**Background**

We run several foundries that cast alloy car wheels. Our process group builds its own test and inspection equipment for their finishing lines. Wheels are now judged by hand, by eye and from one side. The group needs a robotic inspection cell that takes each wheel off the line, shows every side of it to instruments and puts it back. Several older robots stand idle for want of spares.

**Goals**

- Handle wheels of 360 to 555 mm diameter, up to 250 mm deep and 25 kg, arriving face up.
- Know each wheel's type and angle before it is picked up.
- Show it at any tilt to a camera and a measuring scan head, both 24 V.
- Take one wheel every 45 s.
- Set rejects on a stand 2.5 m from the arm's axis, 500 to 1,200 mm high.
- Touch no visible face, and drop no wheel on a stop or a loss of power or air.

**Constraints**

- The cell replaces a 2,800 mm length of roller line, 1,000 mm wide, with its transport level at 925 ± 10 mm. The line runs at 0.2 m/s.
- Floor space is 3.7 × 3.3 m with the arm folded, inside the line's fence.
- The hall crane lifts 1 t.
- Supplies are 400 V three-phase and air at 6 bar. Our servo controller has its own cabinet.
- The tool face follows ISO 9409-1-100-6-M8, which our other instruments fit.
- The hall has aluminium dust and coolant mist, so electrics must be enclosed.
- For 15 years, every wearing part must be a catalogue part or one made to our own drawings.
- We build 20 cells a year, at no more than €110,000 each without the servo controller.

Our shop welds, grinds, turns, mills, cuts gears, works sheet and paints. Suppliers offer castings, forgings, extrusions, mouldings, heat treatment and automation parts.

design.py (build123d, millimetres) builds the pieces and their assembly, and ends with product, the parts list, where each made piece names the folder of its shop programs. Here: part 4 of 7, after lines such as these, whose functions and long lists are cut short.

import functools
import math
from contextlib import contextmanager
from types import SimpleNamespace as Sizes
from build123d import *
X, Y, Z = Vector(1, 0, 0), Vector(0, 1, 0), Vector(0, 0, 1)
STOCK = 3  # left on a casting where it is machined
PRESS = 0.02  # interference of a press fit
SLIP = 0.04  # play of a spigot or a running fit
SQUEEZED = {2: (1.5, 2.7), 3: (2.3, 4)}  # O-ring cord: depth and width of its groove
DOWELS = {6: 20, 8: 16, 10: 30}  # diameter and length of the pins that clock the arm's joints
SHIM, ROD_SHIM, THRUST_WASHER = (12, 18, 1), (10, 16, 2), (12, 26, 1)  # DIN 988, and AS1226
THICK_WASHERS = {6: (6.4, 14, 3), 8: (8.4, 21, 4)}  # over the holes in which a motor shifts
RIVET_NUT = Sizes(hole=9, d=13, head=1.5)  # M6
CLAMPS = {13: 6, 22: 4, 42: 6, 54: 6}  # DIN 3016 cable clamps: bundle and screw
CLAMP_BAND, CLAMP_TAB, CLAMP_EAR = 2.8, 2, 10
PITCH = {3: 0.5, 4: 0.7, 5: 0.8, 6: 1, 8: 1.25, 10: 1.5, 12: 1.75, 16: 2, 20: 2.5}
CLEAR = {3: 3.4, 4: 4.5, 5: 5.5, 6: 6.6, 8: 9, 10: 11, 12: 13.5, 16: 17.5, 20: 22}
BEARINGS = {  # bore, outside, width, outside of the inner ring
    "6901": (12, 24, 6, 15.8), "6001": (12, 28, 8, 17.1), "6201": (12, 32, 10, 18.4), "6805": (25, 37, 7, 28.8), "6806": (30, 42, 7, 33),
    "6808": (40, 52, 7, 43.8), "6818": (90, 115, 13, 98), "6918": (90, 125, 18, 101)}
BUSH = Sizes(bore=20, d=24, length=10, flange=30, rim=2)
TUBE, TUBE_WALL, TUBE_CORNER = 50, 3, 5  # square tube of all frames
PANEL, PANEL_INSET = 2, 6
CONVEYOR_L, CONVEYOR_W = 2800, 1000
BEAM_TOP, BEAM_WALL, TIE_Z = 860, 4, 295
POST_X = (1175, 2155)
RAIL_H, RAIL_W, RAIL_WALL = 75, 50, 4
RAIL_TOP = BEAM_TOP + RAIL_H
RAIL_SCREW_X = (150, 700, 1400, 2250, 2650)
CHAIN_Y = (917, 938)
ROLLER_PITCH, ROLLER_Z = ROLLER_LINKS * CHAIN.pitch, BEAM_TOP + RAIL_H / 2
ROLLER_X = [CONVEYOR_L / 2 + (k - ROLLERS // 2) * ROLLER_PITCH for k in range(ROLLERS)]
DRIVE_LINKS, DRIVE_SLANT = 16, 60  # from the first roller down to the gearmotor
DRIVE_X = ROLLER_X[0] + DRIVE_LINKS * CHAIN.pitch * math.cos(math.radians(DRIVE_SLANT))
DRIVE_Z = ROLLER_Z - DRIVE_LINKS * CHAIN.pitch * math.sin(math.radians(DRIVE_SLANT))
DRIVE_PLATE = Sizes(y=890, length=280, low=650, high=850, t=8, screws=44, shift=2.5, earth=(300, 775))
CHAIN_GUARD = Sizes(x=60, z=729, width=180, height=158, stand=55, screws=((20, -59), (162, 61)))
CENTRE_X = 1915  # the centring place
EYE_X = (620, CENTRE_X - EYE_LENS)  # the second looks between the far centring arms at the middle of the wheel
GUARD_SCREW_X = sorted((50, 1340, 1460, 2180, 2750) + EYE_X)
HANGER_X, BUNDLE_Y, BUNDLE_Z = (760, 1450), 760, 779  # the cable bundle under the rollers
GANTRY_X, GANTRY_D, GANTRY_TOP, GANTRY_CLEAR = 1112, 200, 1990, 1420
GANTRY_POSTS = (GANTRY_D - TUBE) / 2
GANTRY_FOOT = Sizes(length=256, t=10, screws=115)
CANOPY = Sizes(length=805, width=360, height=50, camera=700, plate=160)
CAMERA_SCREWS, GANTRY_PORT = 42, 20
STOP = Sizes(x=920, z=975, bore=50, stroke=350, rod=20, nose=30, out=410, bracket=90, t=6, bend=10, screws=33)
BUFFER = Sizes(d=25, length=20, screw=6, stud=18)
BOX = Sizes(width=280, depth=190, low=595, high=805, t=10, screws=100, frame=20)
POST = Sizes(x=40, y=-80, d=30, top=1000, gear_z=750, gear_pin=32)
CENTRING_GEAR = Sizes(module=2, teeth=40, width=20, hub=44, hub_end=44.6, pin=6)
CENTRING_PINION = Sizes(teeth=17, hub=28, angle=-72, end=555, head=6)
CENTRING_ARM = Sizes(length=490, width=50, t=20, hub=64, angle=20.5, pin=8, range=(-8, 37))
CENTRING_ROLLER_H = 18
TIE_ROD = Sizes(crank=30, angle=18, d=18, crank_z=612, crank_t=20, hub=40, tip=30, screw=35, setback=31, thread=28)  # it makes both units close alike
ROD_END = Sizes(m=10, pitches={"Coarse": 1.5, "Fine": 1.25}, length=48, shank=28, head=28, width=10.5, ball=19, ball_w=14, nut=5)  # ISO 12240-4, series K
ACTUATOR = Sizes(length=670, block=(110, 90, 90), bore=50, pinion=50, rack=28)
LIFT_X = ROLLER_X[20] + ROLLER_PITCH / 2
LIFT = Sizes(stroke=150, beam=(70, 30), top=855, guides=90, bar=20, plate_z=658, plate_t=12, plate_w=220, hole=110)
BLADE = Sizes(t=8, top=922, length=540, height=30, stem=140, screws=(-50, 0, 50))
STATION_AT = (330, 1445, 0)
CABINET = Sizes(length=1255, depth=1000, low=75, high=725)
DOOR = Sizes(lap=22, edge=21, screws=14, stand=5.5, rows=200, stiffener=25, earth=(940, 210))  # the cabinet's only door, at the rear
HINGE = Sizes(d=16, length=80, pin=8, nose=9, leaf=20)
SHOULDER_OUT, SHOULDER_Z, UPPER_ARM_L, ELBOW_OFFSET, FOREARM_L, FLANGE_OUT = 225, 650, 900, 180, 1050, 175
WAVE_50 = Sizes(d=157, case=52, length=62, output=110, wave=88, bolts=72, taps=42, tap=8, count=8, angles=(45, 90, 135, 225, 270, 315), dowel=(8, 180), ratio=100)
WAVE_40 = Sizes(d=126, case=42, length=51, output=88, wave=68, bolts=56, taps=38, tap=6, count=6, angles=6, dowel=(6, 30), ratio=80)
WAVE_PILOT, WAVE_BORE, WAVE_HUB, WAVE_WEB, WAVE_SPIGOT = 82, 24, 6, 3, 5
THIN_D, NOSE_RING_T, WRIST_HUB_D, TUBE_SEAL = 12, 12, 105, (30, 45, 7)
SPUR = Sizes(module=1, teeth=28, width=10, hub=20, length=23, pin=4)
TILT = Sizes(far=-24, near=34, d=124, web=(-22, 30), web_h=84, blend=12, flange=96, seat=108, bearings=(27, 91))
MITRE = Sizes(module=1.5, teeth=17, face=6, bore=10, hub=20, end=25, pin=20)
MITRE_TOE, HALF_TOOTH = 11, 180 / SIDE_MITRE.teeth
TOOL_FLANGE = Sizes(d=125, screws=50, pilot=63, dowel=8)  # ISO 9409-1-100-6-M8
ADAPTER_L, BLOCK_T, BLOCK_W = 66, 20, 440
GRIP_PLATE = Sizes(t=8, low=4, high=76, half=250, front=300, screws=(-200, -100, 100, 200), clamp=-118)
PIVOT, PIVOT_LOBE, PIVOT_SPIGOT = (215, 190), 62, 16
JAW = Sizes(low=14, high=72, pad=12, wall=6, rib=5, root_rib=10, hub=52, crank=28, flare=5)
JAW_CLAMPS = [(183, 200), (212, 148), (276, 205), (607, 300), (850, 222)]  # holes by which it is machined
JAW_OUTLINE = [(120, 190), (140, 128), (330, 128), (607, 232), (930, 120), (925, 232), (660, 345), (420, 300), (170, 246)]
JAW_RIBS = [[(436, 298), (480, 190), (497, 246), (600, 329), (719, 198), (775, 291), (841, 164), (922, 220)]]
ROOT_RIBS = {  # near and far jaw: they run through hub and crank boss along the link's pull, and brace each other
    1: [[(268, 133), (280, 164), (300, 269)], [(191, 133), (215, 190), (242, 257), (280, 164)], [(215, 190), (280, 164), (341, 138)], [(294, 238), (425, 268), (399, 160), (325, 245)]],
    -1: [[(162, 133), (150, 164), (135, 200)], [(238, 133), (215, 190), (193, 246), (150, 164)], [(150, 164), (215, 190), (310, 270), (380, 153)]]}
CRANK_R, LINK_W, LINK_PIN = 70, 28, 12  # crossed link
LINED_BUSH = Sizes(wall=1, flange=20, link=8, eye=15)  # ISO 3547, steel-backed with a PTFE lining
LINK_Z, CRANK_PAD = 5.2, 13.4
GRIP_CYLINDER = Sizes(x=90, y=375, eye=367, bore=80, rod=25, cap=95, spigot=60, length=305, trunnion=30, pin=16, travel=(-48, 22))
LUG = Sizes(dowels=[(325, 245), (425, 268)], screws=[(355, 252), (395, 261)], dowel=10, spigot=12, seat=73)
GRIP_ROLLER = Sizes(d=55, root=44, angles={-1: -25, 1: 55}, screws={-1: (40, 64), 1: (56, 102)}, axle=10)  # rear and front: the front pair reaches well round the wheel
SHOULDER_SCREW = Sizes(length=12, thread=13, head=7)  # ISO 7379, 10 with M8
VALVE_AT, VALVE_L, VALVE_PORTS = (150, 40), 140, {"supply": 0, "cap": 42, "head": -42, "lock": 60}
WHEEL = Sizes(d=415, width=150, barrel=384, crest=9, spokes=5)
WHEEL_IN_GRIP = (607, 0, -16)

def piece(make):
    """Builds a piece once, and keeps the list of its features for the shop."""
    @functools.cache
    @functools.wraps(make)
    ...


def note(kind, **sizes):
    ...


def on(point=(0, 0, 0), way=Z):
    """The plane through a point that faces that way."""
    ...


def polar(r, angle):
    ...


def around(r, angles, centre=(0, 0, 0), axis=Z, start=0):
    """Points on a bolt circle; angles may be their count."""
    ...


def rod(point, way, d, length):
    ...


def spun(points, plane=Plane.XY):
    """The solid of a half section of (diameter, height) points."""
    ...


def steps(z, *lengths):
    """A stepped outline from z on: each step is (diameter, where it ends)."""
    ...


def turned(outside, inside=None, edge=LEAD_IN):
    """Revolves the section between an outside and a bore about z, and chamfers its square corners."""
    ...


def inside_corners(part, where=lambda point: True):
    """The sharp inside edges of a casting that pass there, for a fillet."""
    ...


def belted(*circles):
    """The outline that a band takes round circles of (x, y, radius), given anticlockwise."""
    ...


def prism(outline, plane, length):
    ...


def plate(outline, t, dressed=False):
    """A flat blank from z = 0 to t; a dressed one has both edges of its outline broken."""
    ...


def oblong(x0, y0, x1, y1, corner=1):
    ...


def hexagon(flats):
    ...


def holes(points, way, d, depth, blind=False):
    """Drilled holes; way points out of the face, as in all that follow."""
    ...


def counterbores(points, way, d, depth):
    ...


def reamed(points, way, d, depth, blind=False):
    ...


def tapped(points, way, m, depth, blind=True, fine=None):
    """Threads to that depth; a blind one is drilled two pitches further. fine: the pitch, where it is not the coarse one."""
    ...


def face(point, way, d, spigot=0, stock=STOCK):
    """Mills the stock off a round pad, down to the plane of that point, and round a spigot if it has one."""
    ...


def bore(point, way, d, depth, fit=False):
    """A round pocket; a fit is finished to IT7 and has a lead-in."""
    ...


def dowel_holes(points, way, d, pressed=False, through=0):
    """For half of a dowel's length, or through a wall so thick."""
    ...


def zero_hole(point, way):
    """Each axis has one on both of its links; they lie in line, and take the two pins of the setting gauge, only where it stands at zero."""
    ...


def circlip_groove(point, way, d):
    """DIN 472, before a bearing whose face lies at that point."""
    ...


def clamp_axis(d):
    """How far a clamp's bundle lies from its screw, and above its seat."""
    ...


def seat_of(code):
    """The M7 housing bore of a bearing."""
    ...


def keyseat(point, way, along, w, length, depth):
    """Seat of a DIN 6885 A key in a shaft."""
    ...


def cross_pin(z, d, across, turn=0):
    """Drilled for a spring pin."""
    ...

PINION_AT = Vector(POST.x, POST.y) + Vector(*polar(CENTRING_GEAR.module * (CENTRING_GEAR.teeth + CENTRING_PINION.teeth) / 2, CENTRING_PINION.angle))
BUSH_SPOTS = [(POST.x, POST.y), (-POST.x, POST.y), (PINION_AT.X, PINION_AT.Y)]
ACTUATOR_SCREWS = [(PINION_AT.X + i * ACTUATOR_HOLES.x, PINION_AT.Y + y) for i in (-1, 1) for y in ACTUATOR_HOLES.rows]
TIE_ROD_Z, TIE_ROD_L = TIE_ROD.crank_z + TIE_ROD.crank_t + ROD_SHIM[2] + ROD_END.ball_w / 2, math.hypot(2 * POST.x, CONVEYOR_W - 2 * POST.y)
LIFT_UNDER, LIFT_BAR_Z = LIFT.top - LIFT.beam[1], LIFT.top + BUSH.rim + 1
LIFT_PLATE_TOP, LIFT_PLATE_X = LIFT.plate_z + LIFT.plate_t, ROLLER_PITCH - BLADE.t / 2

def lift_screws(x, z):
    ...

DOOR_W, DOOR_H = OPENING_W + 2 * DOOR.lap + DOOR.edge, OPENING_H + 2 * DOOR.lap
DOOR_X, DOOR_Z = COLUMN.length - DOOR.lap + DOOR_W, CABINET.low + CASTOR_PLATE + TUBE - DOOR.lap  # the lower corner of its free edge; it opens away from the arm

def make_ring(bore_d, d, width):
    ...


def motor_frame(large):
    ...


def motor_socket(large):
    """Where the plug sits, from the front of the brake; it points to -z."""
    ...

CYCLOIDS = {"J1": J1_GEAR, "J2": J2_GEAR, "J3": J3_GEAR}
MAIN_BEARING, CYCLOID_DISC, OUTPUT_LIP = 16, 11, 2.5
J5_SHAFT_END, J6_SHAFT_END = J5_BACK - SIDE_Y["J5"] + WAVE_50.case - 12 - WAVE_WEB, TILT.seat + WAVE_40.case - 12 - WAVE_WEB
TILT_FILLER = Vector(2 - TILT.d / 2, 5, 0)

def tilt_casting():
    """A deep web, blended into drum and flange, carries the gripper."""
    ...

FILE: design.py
@piece
def make_tilt_body():
    t, w = TILT, WAVE_40
    with BuildPart() as body:
        add(tilt_casting())
        bore((0, t.far - STOCK, 0), -Y, WAVE_50.output + SLIP, STOCK, fit=True)
        face((0, t.near, 0), Y, t.d + 2)
        bore((0, t.near, 0), Y, seat_of("6808"), BEARINGS["6808"][2], fit=True)
        bore((0, t.near - 7, 0), Y, 46, 3)
        bore((0, t.near - 10, 0), Y, 36, t.near + 7)
        holes([(0, t.far, 0)], -Y, 9, 8)  # the J5 input shaft's screw passes here
        counterbores(around(WAVE_50.taps, WAVE_50.angles, (0, t.near, 0), Y), Y, 14, 20)
        holes(around(WAVE_50.taps, WAVE_50.angles, (0, t.near - 20, 0), Y), Y, CLEAR[8], t.near - 20 - t.far)
        dowel_holes(around(WAVE_50.taps, WAVE_50.dowel[1:], (0, t.far, 0), Y), -Y, 8, pressed=True)
        counterbores([TILT_FILLER - X * 2], -X, 20, 2)
        tapped([TILT_FILLER], -X, 12, 14, fine=1.5)
        holes([TILT_FILLER], -X, 8, 44)
        face((t.seat, 0, 0), X, w.d + 2)
        bore((t.seat, 0, 0), X, WAVE_PILOT, 3, fit=True)
        bore((t.seat - 3, 0, 0), X, seat_of("6201"), t.seat - 3 - t.bearings[0], fit=True)
        counterbores([(t.bearings[0], 0, 0)], X, 29, 18)
        circlip_groove((t.bearings[1] + BEARINGS["6201"][2], 0, 0), X, BEARINGS["6201"][1])
        tapped(around(w.bolts, w.count, (t.seat, 0, 0), X, 180 / w.count), X, 6, 13, blind=False)
        zero_hole((0, TILT_FILLER.Y, -t.d / 2), -Z)
        zero_hole((t.seat - 5, -w.d / 2, 0), -Y)
    return body.part


@piece
def make_j6_shaft():
    rear, front = TILT.bearings
    with BuildPart() as shaft:
        turned(steps(MITRE_TOE, (MITRE.bore, MITRE.end), (THIN_D, rear + 10), (18, front), (THIN_D, J6_SHAFT_END)))
        cross_pin(MITRE.pin, SPUR.pin, MITRE.bore)
        keyseat((THIN_D / 2, 0, TILT.seat + 16), X, Z, 4, 16, 2.5)
    return shaft.part


J6_FACE = TILT.seat + WAVE_40.length


@piece
def make_tool_flange():
    f, t = TOOL_FLANGE, FLANGE_OUT - J6_FACE
    with BuildPart() as flange:
        turned(steps(-t - 4, (WAVE_BORE - SLIP, -t), (f.d, 0)), [(0, -t - 4), (0, -6), (f.pilot, -6), (f.pilot, 0)])
        counterbores(around(WAVE_40.taps, 6), Z, 10.5, 7)
        holes(around(WAVE_40.taps, 6, (0, 0, -7)), Z, CLEAR[6], t - 7)
        tapped(around(f.screws, 6, start=30), Z, 8, t, blind=False)
        reamed([(f.screws, 0, 0)], Z, f.dowel, 8, blind=True)
        dowel_holes(around(WAVE_40.taps, WAVE_40.dowel[1:]), Z, 6, pressed=True, through=t)
        zero_hole((-f.d / 2, 0, -t / 2), -X)
    return flange.part


# ================================================================ gripper: x runs out from the tool flange
CRANK_ANGLE = -math.degrees(math.asin(CRANK_R / PIVOT[1]))  # the link lies square to both cranks
CRANK = polar(CRANK_R, CRANK_ANGLE)
LINK_L = 2 * math.hypot(PIVOT[1] + CRANK[1], CRANK[0])
BLOCK_X = ADAPTER_L + BLOCK_T / 2


@piece
def make_tool_adapter():
    f = TOOL_FLANGE
    with BuildPart() as adapter:
        turned(steps(-5, (f.pilot - SLIP, 0), (f.d, 14), (f.d - 6, ADAPTER_L - 14), (f.d, ADAPTER_L), (f.pilot - SLIP, ADAPTER_L + 5)), steps(-5, (50, ADAPTER_L + 5)))
        holes(around(f.screws, 6, (0, 0, ADAPTER_L), start=30), Z, CLEAR[8], ADAPTER_L)
        dowel_holes([(f.screws, 0, ADAPTER_L)], Z, f.dowel, pressed=True, through=ADAPTER_L)
    return adapter.part


@piece
def make_gripper_block():
    p, f, t = GRIP_PLATE, TOOL_FLANGE, BLOCK_T
    with BuildPart() as part:
        with BuildSketch() as outline:
            add(oblong(-BLOCK_W / 2, p.low, BLOCK_W / 2, p.high))
            Circle(f.d / 2)
            fillet([v for v in outline.vertices() if abs(v.Y - p.low) < 0.01 and abs(v.X) < f.d], 8)
        plate(outline.sketch, t, dressed=True)
        bore((0, 0, 0), -Z, f.pilot, t, fit=True)
        holes(around(f.screws, 6, start=30), -Z, CLEAR[8], t)
        dowel_holes([(f.screws, 0, 0)], -Z, f.dowel, through=t)
        tapped([(VALVE_AT[0] + s * 25, VALVE_AT[1], 0) for s in (-1, 1)], -Z, 4, 10)
        for z, way in ((p.low, -Y), (p.high, Y)):
            tapped([(y, z, t / 2) for y in p.screws], way, 8, 20)
    return part.part


@piece
def make_gripper_plate():
    p, c, (x, y) = GRIP_PLATE, GRIP_CYLINDER, PIVOT
    with BuildPart() as part:
        with BuildSketch() as outline:
            add(belted((ADAPTER_L + 8, 8 - p.half, 8), (x, -y, PIVOT_LOBE), (p.front - 24, 20 - y, 24), (p.front - 24, y - 20, 24), (x, y, PIVOT_LOBE), (ADAPTER_L + 8, p.half - 8, 8)))
            add(belted((c.x, c.y, c.x - ADAPTER_L), (ADAPTER_L + 4, p.half - 30, 4), (ADAPTER_L + 100, p.half - 30, 4)))
            add(oblong(ADAPTER_L - 10, -TOOL_FLANGE.d / 2 - 9, ADAPTER_L + BLOCK_T + 1, TOOL_FLANGE.d / 2 + 9), mode=Mode.SUBTRACT)
        plate(outline.sketch, p.t, dressed=True)
        holes([(BLOCK_X, at, p.t) for at in p.screws], Z, CLEAR[8], p.t)
        reamed([(x, y, p.t), (x, -y, p.t)], Z, PIVOT_SPIGOT, p.t)
        reamed([(c.x, c.y, p.t)], Z, BUSH.d, p.t)
        tapped([(BLOCK_X, p.clamp, p.t)], Z, 4, p.t, blind=False)
    return part.part


@piece
def make_pivot_pin():
    p = GRIP_PLATE
    with BuildPart() as pin:
        low, high = p.low - p.t + 0.5, p.high + p.t - 0.5
        turned(steps(low, (PIVOT_SPIGOT - SLIP, p.low), (BUSH.bore - SLIP, p.high), (PIVOT_SPIGOT - SLIP, high)))
        tapped([(0, 0, low)], -Z, 8, 16)
        tapped([(0, 0, high)], Z, 8, 16)
    return pin.part


def grip_roller(side, ahead, out=0):
    """Place of a grip roller, or of a point so much further out from the wheel's centre."""
    y, x = polar((WHEEL.d + GRIP_ROLLER.root) / 2 + 0.1 + out, GRIP_ROLLER.angles[ahead])
    return WHEEL_IN_GRIP[0] + x, side * y


def crank_pin(side):
    return PIVOT[0] + side * CRANK[0], side * (PIVOT[1] + CRANK[1])


def jaw_bosses(side):
    return [grip_roller(side, ahead, out) for ahead in (-1, 1) for out in GRIP_ROLLER.screws[ahead]] + [crank_pin(side)] + (LUG.dowels + LUG.screws) * (side > 0)


@functools.cache
def jaw_body(side):
    j = JAW
    with BuildPart() as body:
        with BuildSketch(Plane.XY.offset(j.low)) as outline:
            Polygon(*[(x, side * y) for x, y in JAW_OUTLINE[::side]], align=None)
            fillet(outline.vertices(), 24)
        extrude(amount=j.high - j.low, taper=1.5)
        chamfer(body.faces().sort_by(Axis.Z)[-1].edges(), 3)
        add(spun([(0, j.high - 1), (j.hub, j.high - 1), (j.hub - 2, j.high + 4), (0, j.high + 4)], on((PIVOT[0], side * PIVOT[1], 0))))
        if side > 0:
            add([spun([(0, j.high - 1), (22, j.high - 1), (21, LUG.seat + 2), (0, LUG.seat + 2)], on((x, y, 0))) for x, y in LUG.dowels + LUG.screws])
    return body.part


@functools.cache
def jaw_casting(side):
    """A channel that is open below. Ribs tie its hub and bosses to its walls, and keep it from twisting."""
    j, roof = JAW, JAW.high - JAW.wall
    with BuildPart() as jaw:
        add(jaw_body(side))
        with BuildSketch(Plane.XY.offset(j.low)) as outline:
            Polygon(*[(x, side * y) for x, y in JAW_OUTLINE[::side]], align=None)
            fillet(outline.vertices(), 24)
            offset(amount=-j.wall + 1)
        extrude(amount=roof - j.low, taper=2.5, mode=Mode.SUBTRACT)
        within_walls = prism(Face(outline.sketch.wire().offset_2d(2)), on((0, 0, -j.low)), j.high)
        fillet(inside_corners(jaw.part, lambda p: p.Z < j.high - 1), 3)
        boss = lambda x, y, d, low: spun([(0, low), (d, low), (d + 3, roof + 1), (0, roof + 1)], on((x, y, 0)))
        add([boss(x, y, 19 if (x, y) in LUG.dowels else 16, j.pad - 2) for x, y in jaw_bosses(side) if (x, y) != crank_pin(side)])
        for ribs, t, low in ((JAW_RIBS, j.rib, j.low + 4), (ROOT_RIBS[side], j.root_rib, j.low + 1)):
            for (x0, y0), (x1, y1) in (run for rib in ribs for run in zip(rib, rib[1:])):
                add(prism(belted((x0, side * y0, t / 2), (x1, side * y1, t / 2)), on((0, 0, low)), roof + 1 - low) & within_walls)
        for (x, y), d, low in (((PIVOT[0], side * PIVOT[1]), j.hub - 10, GRIP_PLATE.low), (crank_pin(side), j.crank, j.pad - 2)):
            flare = [(d + 3 + 2 * j.flare - 2 * u, roof - j.flare + v) for u, v in (polar(j.flare, a) for a in (0, 30, 60, 90))]
            add(spun([(0, low), (d, low), *flare, (flare[-1][0], roof + 1), (0, roof + 1)], on((x, y, 0))) & within_walls)
        if side < 0:  # this crank boss stands close to the wall, and runs into it
            x, y = crank_pin(side)
            add(prism(belted((x, y, j.crank / 2 - 2), (x - 20, y + 6, j.crank / 2 - 2)), on((0, 0, j.low + 1)), roof - j.low) & within_walls)
    return jaw.part


def jaw(side):
    j, p, gap = JAW, GRIP_PLATE, BUSH.rim + 0.1
    with BuildPart() as part:
        add(jaw_casting(side))
        hub = Vector(PIVOT[0], side * PIVOT[1], 0)
        face(hub + Z * (p.low + gap), -Z, j.hub, stock=gap)
        for x, y in jaw_bosses(side):
            z, d = (CRANK_PAD, j.crank + 4) if (x, y) == crank_pin(side) else (j.pad, 25)
            face((x, y, z), -Z, d, stock=3.4)
        reamed([hub + Z * (p.low + gap)], -Z, BUSH.d, j.high + 4 - p.low - gap)
        reamed([(*crank_pin(side), CRANK_PAD)], -Z, LINK_PIN - PRESS, 24, blind=True)
        tapped([(*grip_roller(side, ahead, out), j.pad) for ahead in (-1, 1) for out in GRIP_ROLLER.screws[ahead]], -Z, 6, 14)
        holes([(x, side * y, j.high) for x, y in JAW_CLAMPS], Z, CLEAR[8], j.wall)
        face(hub + Z * (p.high - gap), Z, j.hub + 2, stock=gap)
        if side > 0:
            for x, y in LUG.dowels + LUG.screws:
                face((x, y, LUG.seat), Z, 25, stock=2)
            for z, way in ((j.pad, -Z), (LUG.seat, Z)):
                tapped([(x, y, z) for x, y in LUG.screws], way, 8, 20)
                reamed([(x, y, z) for x, y in LUG.dowels], way, LUG.dowel - PRESS, 17, blind=True)
    return part.part


@piece
def make_near_jaw():
    return jaw(1)


@piece
def make_far_jaw():
    return jaw(-1)


@piece
def make_cross_link():
    with BuildPart() as link:
        plate(belted((-LINK_L / 2, 0, LINK_W / 2), (LINK_L / 2, 0, LINK_W / 2)), 8)
        reamed([(s * LINK_L / 2, 0, 8) for s in (-1, 1)], Z, LINK_PIN + 2 * LINED_BUSH.wall - PRESS, 8)
    return link.part


@piece
def make_link_bush():
    """Bought: it runs dry on a hardened pin, and its flange, below z = 0, keeps the link off the plate."""
    b = LINED_BUSH
    with BuildPart() as bush:
        turned(steps(-b.wall, (b.flange, 0), (LINK_PIN + 2 * b.wall, b.link)), steps(-b.wall, (LINK_PIN + SLIP, b.link)), edge=0.3)
    return bush.part


def make_eye_bush():
    return make_ring(GRIP_CYLINDER.pin + SLIP, GRIP_CYLINDER.pin + 2 * LINED_BUSH.wall, LINED_BUSH.eye)


@piece
def make_jaw_lug():
    c, t = GRIP_CYLINDER, GRIP_PLATE.t
    with BuildPart() as lug:
        plate(belted((*LUG.dowels[0], 14), (*LUG.dowels[1], 14), (c.eye, c.y, 24)), t)
        holes([(x, y, t) for x, y in LUG.screws], Z, CLEAR[8], t)
        reamed([(x, y, t) for x, y in LUG.dowels], Z, LUG.dowel + 0.03, t)
        reamed([(c.eye, c.y, t)], Z, LUG.spigot, t)
    return lug.part


@piece
def make_eye_pin():
    """Its shoulders keep it between the two lugs."""
    with BuildPart() as pin:
        low, high = JAW.pad, LUG.seat - 0.3
        turned(steps(low - 7.5, (LUG.spigot - SLIP, low), (GRIP_CYLINDER.pin, high), (LUG.spigot - SLIP, high + 7.5)))
    return pin.part


def roller_bracket(ahead, nose):
    spots = GRIP_ROLLER.screws[ahead]
    with BuildPart() as bracket:
        plate(belted((0, 0, nose), (spots[1], 0, 11)), 8)
        tapped([(0, 0, 8)], Z, 8, 8, blind=False)
        holes([(x, 0, 8) for x in spots], Z, CLEAR[6], 8)
    return bracket.part


@piece
def make_roller_bracket():
    """The tip of its roller's screw stands in the jaw's hollow."""
    return roller_bracket(-1, 13)


@piece
def make_front_bracket():
    """It holds its roller, and the tip of that roller's screw, clear of the jaw's wall."""
    return roller_bracket(1, 17)


@piece
def make_grip_roller():
    """The middle of its V-groove is z = 0."""
    r = GRIP_ROLLER
    flank = 1.5 + (r.d - r.root) / 2
    with BuildPart() as roller:
        turned([(r.d, -8.5), (r.d, -flank), (r.root, -1.5), (r.root, 1.5), (r.d, flank), (r.d, 10.8)], steps(-8.5, (17, -0.9), (r.axle + 0.1, 10.8)))
    return roller.part


@piece
def make_shoulder_screw():
    """ISO 7379; its shoulder seats on z = 0."""
    s = SHOULDER_SCREW
    with BuildPart() as screw:
        turned(steps(-s.length - s.head, (16, -s.length), (GRIP_ROLLER.axle, 0), (8, s.thread)))
        add(prism(hexagon(5), on((0, 0, -s.length - s.head)), 4), mode=Mode.SUBTRACT)
        note("thread", male=True, d=8, pitch=PITCH[8], points=[Vector(0, 0, s.thread)], way=Z, depth=s.thread)
    return screw.part


PISTON_Z, TRUNNION_END = (-200, -175), (GRIP_PLATE.high - GRIP_PLATE.low) / 2 + BUSH.length


@piece
def make_cylinder_head():
    """Bought: front cap with the seats of its trunnions, whose axis is y; the rod points to +z."""
    c, gap = GRIP_CYLINDER, GRIP_PLATE.high - GRIP_PLATE.low - 2 * BUSH.rim
    with BuildPart() as head:
        add(prism(oblong(-42, 0.2 - gap / 2, 42, gap / 2 - 0.2, 6), on((0, 0, -18)), 36))
        add(rod((0, 0, -40), Z, 62, 24))
        add([rod(out * TRUNNION_END, -out, BUSH.bore - SLIP - PRESS, c.trunnion) for out in (-Y, Y)], mode=Mode.SUBTRACT)
        add(prism(oblong(-c.cap / 2, -c.cap / 2, c.cap / 2, c.cap / 2, 12), on((0, 0, -56)), 18))
        add(rod((0, 0, -56), -Z, c.spigot, 12))
        note("thread", male=True, d=c.spigot, pitch=1.5, points=[Vector(0, 0, -56)], way=Z, depth=12)
        holes([(0, 0, 18)], Z, c.rod + 0.1, 86)
    return head.part


@piece
def make_cylinder_barrel():
    """Its front part holds the rod lock, which is not drawn."""
    c = GRIP_CYLINDER
    with BuildPart() as barrel:
        turned(steps(30 - c.length, (c.cap - 1, -96), (c.cap - 5, -92), (c.cap - 1, -56)),
               steps(30 - c.length, (c.spigot, PISTON_Z[0] + c.travel[0]), (c.bore + 0.1, PISTON_Z[1] + c.travel[1]), (c.rod + 0.1, -69), (c.spigot, -56)), edge=0)
        note("thread", male=False, d=c.spigot, pitch=1.5, points=[Vector(0, 0, -56), Vector(0, 0, 43 - c.length)], way=Z, depth=13)
    return barrel.part


@piece
def make_cylinder_cap():
    c = GRIP_CYLINDER
    with BuildPart() as cap:
        add(prism(oblong(-c.cap / 2 - 5, -c.cap / 2 - 5, c.cap / 2 + 5, c.cap / 2 + 5, 12), on((0, 0, -c.length)), 30))
        add(rod((0, 0, 30 - c.length), Z, c.spigot, 12))
        note("thread", male=True, d=c.spigot, pitch=1.5, points=[Vector(0, 0, 42 - c.length)], way=Z, depth=12)
    return cap.part


@piece
def make_cylinder_rod():
    c = GRIP_CYLINDER
    eye = c.eye - c.x
    with BuildPart() as part:
        turned(steps(PISTON_Z[0], (c.bore, PISTON_Z[1]), (c.rod, eye - 78), (34, eye - 64), (28, eye - 18)))
        add(rod((0, -15, eye), Y, 46, 30))
        holes([(0, 15, eye)], Y, c.pin + 2 * LINED_BUSH.wall - PRESS, 30)
    return part.part


@piece
def make_gripper_valve():
    with BuildPart() as valve:
        add(prism(oblong(-VALVE_L / 2, -18, VALVE_L / 2, 18, 3), on(), 22))
        add([rod((x, 0, 22), Z, 14, 10) for x in VALVE_PORTS.values()])  # push-in ports
        holes([(s * 25, 0, 22) for s in (-1, 1)], Z, CLEAR[4], 22)
    return valve.part


# ================================================================ putting it together
PLACES, BODIES, JOINS, WELDMENTS, ORDER = {}, {"frame": []}, [], [], [[]]
WORLD = Location()


def at(point=(0, 0, 0), axis=Z, turn=0):
    return on(point, axis).location * Rot(0, 0, turn)


def along(point, x_dir, z_dir=Z):
    return Plane(Vector(point), x_dir=x_dir, z_dir=z_dir).location


def where(frame, point=(0, 0, 0)):
    return [round(v, 4) for v in (frame * Pos(Vector(point))).position]


def heading(frame, way):
    return [round(v, 7) for v in (frame * Pos(Vector(way))).position - frame.position]


def way_in(frame, moves):
    """The straight moves that lead from a place outward."""
    if len(moves) > 1:
        return {"path": [heading(frame, move) for move in moves]}
    return {"from": heading(frame, moves[0].normalized()), "travel": round(moves[0].length, 1)} if moves else {}


def copy(name, body, place):
    PLACES.setdefault(name, []).append(place)
    BODIES.setdefault(body, []).append(f"{name}-{len(PLACES[name])}")
    return BODIES[body][-1]


def step(copies, frame, *moves, **words):
    ORDER[-1].append({"put": copies, **way_in(frame, moves), **words})
    return copies


def put(name, body, frame, spots, *moves, press=None, **words):
    """One step of the assembly: copies of a piece at those spots of a frame."""
    copies = [copy(name, body, frame * spot) for spot in (spots if isinstance(spots, list) else [spots])]
    JOINS.extend([c, press, "press"] for c in copies if press)
    return step(copies, frame, *moves, **words)


@contextmanager
def group(name, frame, *moves, **words):
    """What is built aside, and then comes in as one."""
    ORDER.append([])
    yield
    aside = ORDER.pop()
    ORDER[-1] += [{"group": name, "steps": aside}, {"put": ["@" + name], **way_in(frame, moves), **words}]


@contextmanager
def weldment():
    """All that is put inside is MIG welded where it touches."""
    before = len(BODIES["frame"])
    yield
    WELDMENTS.append(BODIES["frame"][before:])


def screws(m, length, body, frame, points, way, kind="Screw", reach=None):
    return put(f"{kind} M{m}x{length}", body, frame, [at(p, way) for p in points], way * (reach or length + 10))


def screws_singly(m, length, body, frame, points, way, aside):
    """Where there is little room behind them, each comes in from the side; aside gives that move for its point."""
    for p in points:
        put(f"Screw M{m}x{length}", body, frame, at(p, way), way * (length + 5), aside(Vector(p)))


def pin(d, length, body, frame, middle, way, into, kind="Spring pin"):
    return put(f"{kind} {d}x{length}", body, frame, at(Vector(middle) - way * (length / 2), way), way * (length + 5), press=into)


def dowels(d, body, frame, points, way, into):
    """Each stands half out of that face."""
    for p in points:
        pin(d, DOWELS[d], body, frame, p, way, into, "Pin")


def diamond_pin(d, body, frame, point, way, centre, into):
    """It clocks a joint that is located at that centre, to which its relief points; its head stands out of the face."""
    point, length = Vector(point), DOWELS[d]
    put(f"Diamond pin {d}x{length}", body, frame, along(point - way * (length / 2), point - Vector(centre), way), way * (length + 5), press=into)


def key(w, length, body, frame, z, shaft_d, depth, into):
    """It is tight in a P9 seat that is drawn at its nominal width."""
    return put(f"Key {w}x{length}", body, frame, along((shaft_d / 2 - depth, 0, z), Z, X), X * 12, press=into)


def bearing(code, outer, inner, frame, spot, *moves):
    """outer and inner: the body that each ring moves with, and the copy that it is pressed on, unless it floats.
    Seats of 12 are k6, drawn at their nominal size."""
    rings = [copy(f"Bearing {code} {ring}", body, frame * spot) for ring, (body, _) in (("outer", outer), ("inner", inner))]
    JOINS.extend([ring, seat, "press"] for ring, (_, seat) in zip(rings, (outer, inner)) if seat)
    step(rings, frame, *moves)


def o_ring(d, cord, body, frame, point, way):
    """It lies in its recess below that face, and is drawn before it is squeezed."""
    put(f"O-ring {d:g}x{cord}", body, frame, at(Vector(point) - way * (SQUEEZED[cord][0] / 2), way), way * 8)


def circlip(d, body, frame, spot, way, into):
    JOINS.append([put(f"Circlip {d}", body, frame, spot, way * 40)[0], into, "snap"])


def grease_plugs(body, frame, points, way):
    put("Sealing ring", body, frame, [at(p, way) for p in points], way * 20)
    put("Grease plug", body, frame, [at(p + way * 1.5, way) for p in points], way * 30)


def rivet_nuts(frame, spots, move, into):
    for spot, tube_copy in zip(spots, into):
        JOINS.append([put("Rivet nut", "frame", frame, spot, move)[0], tube_copy, "crimp"])


def cable_clamp(d, body, seat, length, *moves):
    """seat: the place of its screw; the bundle lies toward its -x. moves: the rest of the way out, where it is shut in."""
    put(f"Cable clamp {d}", body, seat, at(), Z * 15, *moves)
    put(f"Screw M{CLAMPS[d]}x{length}", body, seat, at((0, 0, CLAMP_TAB)), Z * 40, *moves)


EARTHS = {}


def earth(name, seat, stud=False, reach=30, body="frame"):
    """An earth wire's tag, on a screw or stud that holds nothing else."""
    put("Serrated washer", body, seat, at(), Z * reach)
    put("Earth tag", body, seat, at((0, 0, 0.6)), Z * reach)
    put("Nut M5" if stud else "Screw M5x8", body, seat, at((0, 0, 2.3)), Z * reach)
    EARTHS[name] = seat * Pos(18.25, 0, 3.45)


SOCKETS = {}


def servo(axis, name, large, length, body, place, key_turn=0):
    """Motor with its rotor, brake and encoder; place is its flange."""
    f, brake = motor_frame(large), place * Pos(0, 0, -length)
    step([copy(f"{name} motor", body, place), copy(f"{name} rotor", f"{axis} rotor", place * Rot(0, 0, key_turn)),
          copy(f"{name} brake", body, brake), copy(f"{name} encoder", body, brake * Pos(0, 0, -f.brake))], place, Z * -(f.out + 20))
    SOCKETS[axis] = (body, brake * at(motor_socket(large), -Z))


def motor_screws(large, body, place):
    f = motor_frame(large)
    screws(f.screw, 35 if large else 20, body, place, around(f.bolts, 4, (0, 0, -f.flange), start=45), -Z)


def cycloid(axis, fixed, turning, centre):
    """fixed, turning, centre: body and place of the case, of the carrier and of the input gear. Both dowels are pressed in on the bench, where an anvil backs case and carrier."""
    g = CYCLOIDS[axis]
    step([copy(f"{axis} reducer case", *fixed), copy(f"{axis} reducer carrier", *turning), copy(f"{axis} input gear", *centre),
          *[copy(f"{axis} main bearing", fixed[0], fixed[1] * Pos(0, 0, z)) for z in (2, g.end - 12 - MAIN_BEARING)],
          *[copy(f"{axis} cycloid disc", turning[0], turning[1] * at((0, 0, 24.5 + k * (CYCLOID_DISC + 1)), Z, 180 * k)) for k in (0, 1)],
          copy(f"{axis} output seal", fixed[0], fixed[1] * at((0, 0, g.end), -Z))], fixed[1])
    dowels(10, *fixed, [(g.bolts, 0, g.seat)], -Z, f"{axis} reducer case-1")
    dowels(10, *turning, around(g.taps, [g.dowel], (0, 0, g.length)), Z, f"{axis} reducer carrier-1")


def strain_wave(axis, fixed, turning, centre, move):
    step([copy(f"{axis} reducer case", *fixed), copy(f"{axis} reducer output", *turning), copy(f"{axis} wave generator", *centre)], fixed[1], Z * move)


# ---------------------------------------------------------------- conveyor
LEG_X, LEG_Y, BEAM_Z = (TUBE / 2, CONVEYOR_L - TUBE / 2), (TUBE / 2, CONVEYOR_W - TUBE / 2), BEAM_TOP - TUBE / 2
SIDES = {"near": lambda x: Pos(x, 0, 0), "far": lambda x: Pos(x, CONVEYOR_W, 0) * Rot(0, 0, 180)}
WHEEL_OFF = ((Z - X).normalized() * 200, X * 650)  # the way that each loose wheel leaves: the first is lifted from under the stops, the second rolls on


def upright(x, y, z):
    return along((x, y, z), Z, Y)


def hang_bundle(frame, x, z, tube_copy, *moves):
    """A clamp under a hanger tube whose middle lies at that height."""
    seat = frame * along((x, BUNDLE_Y + clamp_axis(54)[0], z - TUBE / 2), Y, -Z)
    JOINS.append([put("Rivet nut", "frame", seat, at(), Z * 30, *moves)[0], tube_copy, "crimp"])
    cable_clamp(54, "frame", seat * Pos(0, 0, RIVET_NUT.head), 16, *moves)


LIFT_AT = Pos(LIFT_X, CONVEYOR_W / 2, 0)


def fit_lift():
    f, guides = LIFT_AT, [Y * (s * LIFT.guides) for s in (-1, 1)]
    for z, way in ((LIFT.top, Z), (LIFT_UNDER, -Z)):
        put("Bush", "frame", f, [at(p + Z * z, way) for p in guides], way * 20, press="Lift beam-1")
    step([copy("Lift cylinder", "frame", f), copy("Lift lock", "frame", f), copy("Lift piston", "lift", f)], f, Z * -50)
    screws(8, 45, "frame", f, lift_screws(0, LIFT.top), Z)
    with group("lift plate", f, Z * -200):
        put("Lift plate", "lift", f, at((0, 0, LIFT.plate_z)))
        put("Guide rod", "lift", f, [at(p) for p in guides], Z * 30)
        screws(8, 25, "lift", f, [p + Z * LIFT.plate_z for p in guides], -Z)
    put("Lift bar", "lift", f, along((0, -LIFT.guides - LIFT.bar, LIFT_BAR_Z + LIFT.bar / 2), Y), Z * 30)
    screws(8, 35, "lift", f, [p + Z * (LIFT_BAR_Z + LIFT.bar) for p in guides + [Vector()]], Z)
    for out in (-X, X):
        put("Lift blade", "lift", f, along(out * LIFT_PLATE_X, Y * out.X, out), Z * 300)
        screws(6, 20, "lift", f, [out * (LIFT_PLATE_X + BLADE.t) + Vector(0, y, LIFT.plate_z + LIFT.plate_t / 2) for y in BLADE.screws], out)


def fit_conveyor():
    with weldment():
        put("Conveyor leg", "frame", WORLD, [upright(x, y, 0) for x in LEG_X for y in LEG_Y])
        put("Conveyor tie", "frame", WORLD, [at((TUBE, y, TIE_Z)) for y in LEG_Y], Z * 620)
        put("Cross tube", "frame", WORLD, [along((x, TUBE, TIE_Z), Y) for x in LEG_X], Z * 620)
        posts = [(x, y) for x in POST_X for y in LEG_Y] + [(x, CONVEYOR_W / 2) for x in LEG_X]
        put("Conveyor post", "frame", WORLD, [upright(x, y, TIE_Z + TUBE / 2) for x, y in posts], Z * 100)
        put("Conveyor beam", "frame", WORLD, [at((TUBE, y, BEAM_Z)) for y in LEG_Y], Z * 100)
        put("Cross tube", "frame", WORLD, [along((x, TUBE, BEAM_Z), Y) for x in (*LEG_X, 1.5 * TUBE + DRIVE_PLATE.length)], Z * 100)
        hangers = put("Hanger tube", "frame", WORLD, [along((x, TUBE, BEAM_Z), Y) for x in HANGER_X], Z * 100)
        put("Lift beam", "frame", WORLD, along((LIFT_X, TUBE, LIFT.top - LIFT.beam[1] / 2), Y), Z * 100)
        put("Drive plate", "frame", WORLD, at((0, DRIVE_PLATE.y + DRIVE_PLATE.t, 0), -Y), Z * 250)
        put("Weld bush", "frame", WORLD, [at((x, y, BEAM_TOP)) for x in RAIL_SCREW_X for y in LEG_Y], Z * 30)
        for side in SIDES.values():
            put("Weld bush", "frame", side(CENTRE_X), [at((x, 0, BEAM_Z), -Y) for x in (-BOX.screws, 0, BOX.screws)], Y * -30)
            for x in LEG_X:
                put("Anchor lug", "frame", side(x), at(), Y * -50)
    for x, hanger in zip(HANGER_X, hangers):
        hang_bundle(WORLD, x, BEAM_Z, hanger)
    fit_lift()
    earth("conveyor", along((DRIVE_PLATE.earth[0], DRIVE_PLATE.y, DRIVE_PLATE.earth[1]), -Z, -Y))
    drive = at((DRIVE_X, DRIVE_PLATE.y, DRIVE_Z), Y)
    step([copy("Gearmotor", "frame", drive), copy("Gearmotor shaft", "conveyor drive", drive)], drive, Z * -100)
    put("Thick washer M8", "frame", drive, [at(p) for p in around(DRIVE_PLATE.screws, 4, (0, 0, DRIVE_PLATE.t), start=45)], Z * 20)
    screws(8, 25, "frame", drive, around(DRIVE_PLATE.screws, 4, (0, 0, DRIVE_PLATE.t + THICK_WASHERS[8][2]), start=45), Z)
    sprocket = drive * Pos(0, 0, CHAIN_Y[1] - DRIVE_PLATE.y)
    put("Drive sprocket", "conveyor drive", sprocket, at(), Z * 60)
    screws(6, 8, "conveyor drive", sprocket, [(0, 17, -16)], Y, "Set screw")
    put("Far rail", "frame", WORLD, at((0, CONVEYOR_W - RAIL_W, ROLLER_Z)), Z * 100)
    screws(8, 16, "frame", WORLD, [(x, LEG_Y[1], BEAM_TOP + RAIL_WALL) for x in RAIL_SCREW_X], Z, reach=100)
    for k, x in enumerate(ROLLER_X):
        step([copy("Roller", f"roller {k + 1}", at((x, 0, ROLLER_Z), Y)), copy("Roller axle", "frame", at((x, 0, ROLLER_Z), Y))], WORLD, Y * -15, Z * 100)
    for row in (0, 1):
        put("Roller chain", "frame", WORLD, [at((x, CHAIN_Y[row], ROLLER_Z), -Y) for x in ROLLER_X[row:-1:2]], in_place="wound")
    put("Drive chain", "frame", WORLD, along((ROLLER_X[0], CHAIN_Y[1], ROLLER_Z), X.rotate(Axis.Y, DRIVE_SLANT), -Y), in_place="wound")
    cover = at((CHAIN_GUARD.x, DRIVE_PLATE.y + DRIVE_PLATE.t + CHAIN_GUARD.stand + PANEL, CHAIN_GUARD.z), -Y)
    put("Guard standoff", "frame", cover, [at((x, z, PANEL + CHAIN_GUARD.stand), -Z) for x, z in CHAIN_GUARD.screws], Z * -120)
    put("Chain guard", "frame", cover, at(), Z * -120)
    screws(5, 10, "frame", cover, [(x, z, 0) for x, z in CHAIN_GUARD.screws], -Z)
    put("Near rail", "frame", WORLD, at((0, RAIL_W, ROLLER_Z)), Y * -80)
    screws(8, 16, "frame", WORLD, [(x, LEG_Y[0], BEAM_TOP + RAIL_WALL) for x in RAIL_SCREW_X], Z, reach=100)
    put("Infeed guard", "frame", WORLD, at((0, 0, RAIL_TOP)), Z * 50)
    put("Outfeed guard", "frame", WORLD, at((0, 0, RAIL_TOP)), Z * 50)
    screws(4, 6, "frame", WORLD, [(x, LEG_Y[1], RAIL_TOP + PANEL) for x in GUARD_SCREW_X if x not in EYE_X], Z, "Button screw")
    put("Photo eye", "frame", WORLD, [at((x, LEG_Y[1], RAIL_TOP + PANEL)) for x in EYE_X], Z * 50)
    screws(4, 10, "frame", WORLD, [(x, LEG_Y[1], RAIL_TOP + PANEL + 4) for x in EYE_X], Z, "Button screw")


CANOPY_X = GANTRY_X + GANTRY_D / 2
GANTRY_CAMERA = Vector(CANOPY_X + CANOPY.camera, CONVEYOR_W / 2, GANTRY_TOP - CANOPY.height + 2)


def bolt_to_rail(frame, spread, t, length):
    """Two screws through a foot of that thickness, with nuts inside the rail."""
    screws(8, length, "frame", frame, [(s * spread, RAIL_W / 2, RAIL_TOP + t) for s in (-1, 1)], Z)
    put("Nut M8", "frame", frame, [at((s * spread, RAIL_W / 2, RAIL_TOP - RAIL_WALL), -Z) for s in (-1, 1)], Z * -12, Y * -50)

def fit_gantry():
    foot, edge = RAIL_TOP + GANTRY_FOOT.t, (CONVEYOR_W - CANOPY.width) / 2
    with group("gantry", WORLD, Z * 200), weldment():
        put("Gantry sill", "frame", WORLD, along((GANTRY_X, TUBE, GANTRY_CLEAR + TUBE / 2), Y))
        for y, out in zip(LEG_Y, (-Y, Y)):
            put("Gantry post", "frame", WORLD, [along((GANTRY_X + s * GANTRY_POSTS, y, foot), Z, out) for s in (-1, 1)], out * 100)
            put("Post panel", "frame", WORLD, [at((GANTRY_X - GANTRY_D / 2 + TUBE, y + s * (TUBE / 2 - PANEL_INSET - PANEL / 2) + PANEL / 2, foot), -Y) for s in (-1, 1)], Z * -(GANTRY_TOP - RAIL_TOP))
            put("Gantry foot", "frame", WORLD, at((GANTRY_X, y, RAIL_TOP)), Z * -50)
        put("Gantry beam", "frame", WORLD, along((GANTRY_X, TUBE / 2, GANTRY_TOP - TUBE / 2), Y), Z * 100)
        for x, out in ((GANTRY_X - GANTRY_D / 2 + PANEL_INSET, -X), (CANOPY_X - PANEL_INSET - PANEL, X)):
            put("Gantry panel", "frame", WORLD, at((x, TUBE, GANTRY_CLEAR + TUBE), X), out * 50)
        put("Canopy", "frame", WORLD, along((CANOPY_X + CANOPY.length / 2, edge, GANTRY_TOP), Y, -Z), X * 50)
        put("Camera plate", "frame", WORLD, at(GANTRY_CAMERA), Z * -50)
        put("Canopy end", "frame", WORLD, at((CANOPY_X + CANOPY.length, edge, GANTRY_TOP - CANOPY.height), X), X * 50)
    for side in SIDES.values():
        bolt_to_rail(side(GANTRY_X), GANTRY_FOOT.screws, GANTRY_FOOT.t, 25)
    for out, moves in ((-X, [X * -20]), (X, [X * 20, Z * -60])):
        port = Vector(GANTRY_X, CONVEYOR_W / 2, GANTRY_TOP - TUBE / 2) + out * (GANTRY_D / 2 - TUBE_WALL)
        JOINS.append([put("Gantry grommet", "frame", WORLD, at(port, out), *moves)[0], "Gantry beam-1", "snap"])
    put("Camera", "frame", WORLD, at(GANTRY_CAMERA), Z * -50)
    screws(5, 10, "frame", WORLD, around(CAMERA_SCREWS, 2, GANTRY_CAMERA - Z * 5), -Z, reach=110)


def fit_stop(side):
    frame = SIDES[side](STOP.x)
    axis = frame * at((0, 0, STOP.z), Y)
    put("Stop bracket", "frame", frame, along((0, 0, RAIL_TOP), Y), Z * 50)
    bolt_to_rail(frame, STOP.screws, STOP.t, 20)
    step([copy("Stop barrel", "frame", axis), copy("Stop end cap", "frame", axis), copy("Stop rod", f"{side} stop", axis)], axis, Z * -(STOP.out + 20))
    JOINS.append([*ORDER[-1][-1]["put"][:2], "crimp"])
    put("Nose nut", "frame", axis, at((0, 0, STOP.t)), Z * STOP.out, Y * -60)
    put("Stop buffer", f"{side} stop", axis, at((0, 0, STOP.out - BUFFER.length)), Z * 30)


def fit_centring_unit(side):
    frame, b, a = SIDES[side](CENTRE_X), BOX, CENTRING_ARM
    with group(f"{side} centring unit", frame, Y * -80, Z * 500):
        with weldment():
            put("Box back", "frame", frame, at(axis=-Y))
            floor = put("Box floor", "frame", frame, at((0, 0, b.low)), Y * -50)[0]
            put("Box side", "frame", frame, [at((x, -b.depth, b.low + b.t), X) for x in (-b.width / 2, b.width / 2 - b.t)], Z * 50)
            top = put("Box top", "frame", frame, at((0, 0, b.high - b.t)), Z * 50)[0]
        put("Bush", "frame", frame, [at((x, y, b.low + b.t)) for x, y in BUSH_SPOTS], Z * 20, Y * -150, press=floor)
        put("Bush", "frame", frame, [at((x, y, b.high)) for x, y in BUSH_SPOTS], Z * 20, press=top)
        for s, role, turn in ((1, "Drive", 0), (-1, "Idle", 90 + 180 / CENTRING_GEAR.teeth)):
            body, post = f"{side} {role.lower()} arm", frame * Pos(s * POST.x, POST.y, 0)
            crank = at((0, 0, TIE_ROD.crank_z), Z, TIE_ROD.angle + 180 * (side == "far"))
            put("Centring gear", body, post, at((0, 0, POST.gear_z), Z, turn), Z * -60, Y * -180)  # it is held in place while its post goes through it
            if s > 0:
                put("Tie crank", body, post, crank, Y * -180)
            with group(f"{body} post", post, Z * 300):
                shaft = put(f"{role} post", body, post, at())[0]
                arm = post * at((0, 0, POST.top - a.t), Z, 90 - s * a.angle)
                put("Centring arm", body, arm, at(), Z * 50)
                pin(a.pin, 50, body, arm, (0, 0, a.t / 2), Y * -s, shaft)
                put("Centring roller", f"{body} roller", arm, at((a.length, 0, -CENTRING_ROLLER_H - 0.3)), Z * -30)
                put("Shoulder screw", body, arm, at((a.length, 0, 0)), Z * -40)
            pin(CENTRING_GEAR.pin, 40, body, post, (0, 0, POST.gear_z + POST.gear_pin), -Y, shaft)
            if s > 0:
                pin(CENTRING_GEAR.pin, 40, body, post, (0, 0, TIE_ROD.crank_z + TIE_ROD.crank_t / 2), Y.rotate(Axis.Z, TIE_ROD.angle), shaft)
        body, line = f"{side} pinion", frame * Pos(PINION_AT)
        pinion = line * at((0, 0, POST.gear_z), Z, CENTRING_PINION.angle)
        put("Centring pinion", body, line, at((0, 0, POST.gear_z), Z, CENTRING_PINION.angle), Z * -60, Y * -100)
        shaft = put("Pinion shaft", body, line, at(), Z * 270)[0]
        pin(CENTRING_GEAR.pin, 28, body, pinion, (0, 0, POST.gear_pin), Y, shaft)
        key(6, 28, body, line, CENTRING_PINION.end + 18, BUSH.bore - SLIP, 3.5, shaft)
        actuator = line * Pos(0, 0, b.low)
        step([copy("Rotary actuator", "frame", actuator), copy("Actuator pinion", body, actuator)], frame, Z * -60)
        screws(8, 100, "frame", frame, [(x, y, b.low - ACTUATOR.block[2]) for x, y in ACTUATOR_SCREWS], -Z)
    screws(8, 20, "frame", frame, [(x, -b.t, BEAM_Z) for x in (-b.screws, 0, b.screws)], -Y)


TIE_PINS = {side: Vector(where(SIDES[side](CENTRE_X), (POST.x, POST.y, TIE_ROD_Z))) + Vector(*polar(TIE_ROD.crank, TIE_ROD.angle)) for side in SIDES}


def fit_tie_rod():
    r, rod_at = TIE_ROD, along(TIE_PINS["near"], TIE_PINS["far"] - TIE_PINS["near"])
    seats = {side: at((point.X, point.Y, r.crank_z + r.crank_t)) for side, point in TIE_PINS.items()}
    for side, seat in seats.items():
        put("Rod shim", f"{side} drive arm", seat, at(), X * 30)
    with group("tie rod", rod_at, Z * 4, X * (TIE_ROD_L + 150)):
        put("Tie rod", "tie rod", rod_at, at((r.setback, 0, 0)))
        for side, thread, end in zip(SIDES, ROD_END.pitches, (rod_at, rod_at * at((TIE_ROD_L, 0, 0), Z, 180))):
            with group(f"{side} rod end", end, X * -30):
                step([copy(f"{thread} rod end", "tie rod", end), copy(f"{thread} rod end ball", f"{side} drive arm", end)], end)
                put(f"{thread} lock nut", "tie rod", end, at((r.setback, 0, 0), -X), X * 30)
    for side, seat in seats.items():
        put("Crank screw", f"{side} drive arm", seat, at((0, 0, ROD_SHIM[2] + ROD_END.ball_w)), Z * (r.screw + 5), Vector(40, 150 if side == "far" else -150))


# ---------------------------------------------------------------- C-frame station
STATION = Pos(*STATION_AT)
DOOR_AT, HINGE_AT = STATION * along((DOOR_X, CABINET.depth + DOOR.stand, DOOR_Z), -X, Y), Vector(DOOR_W + HINGE.nose, 0, HINGE.nose - DOOR.stand)
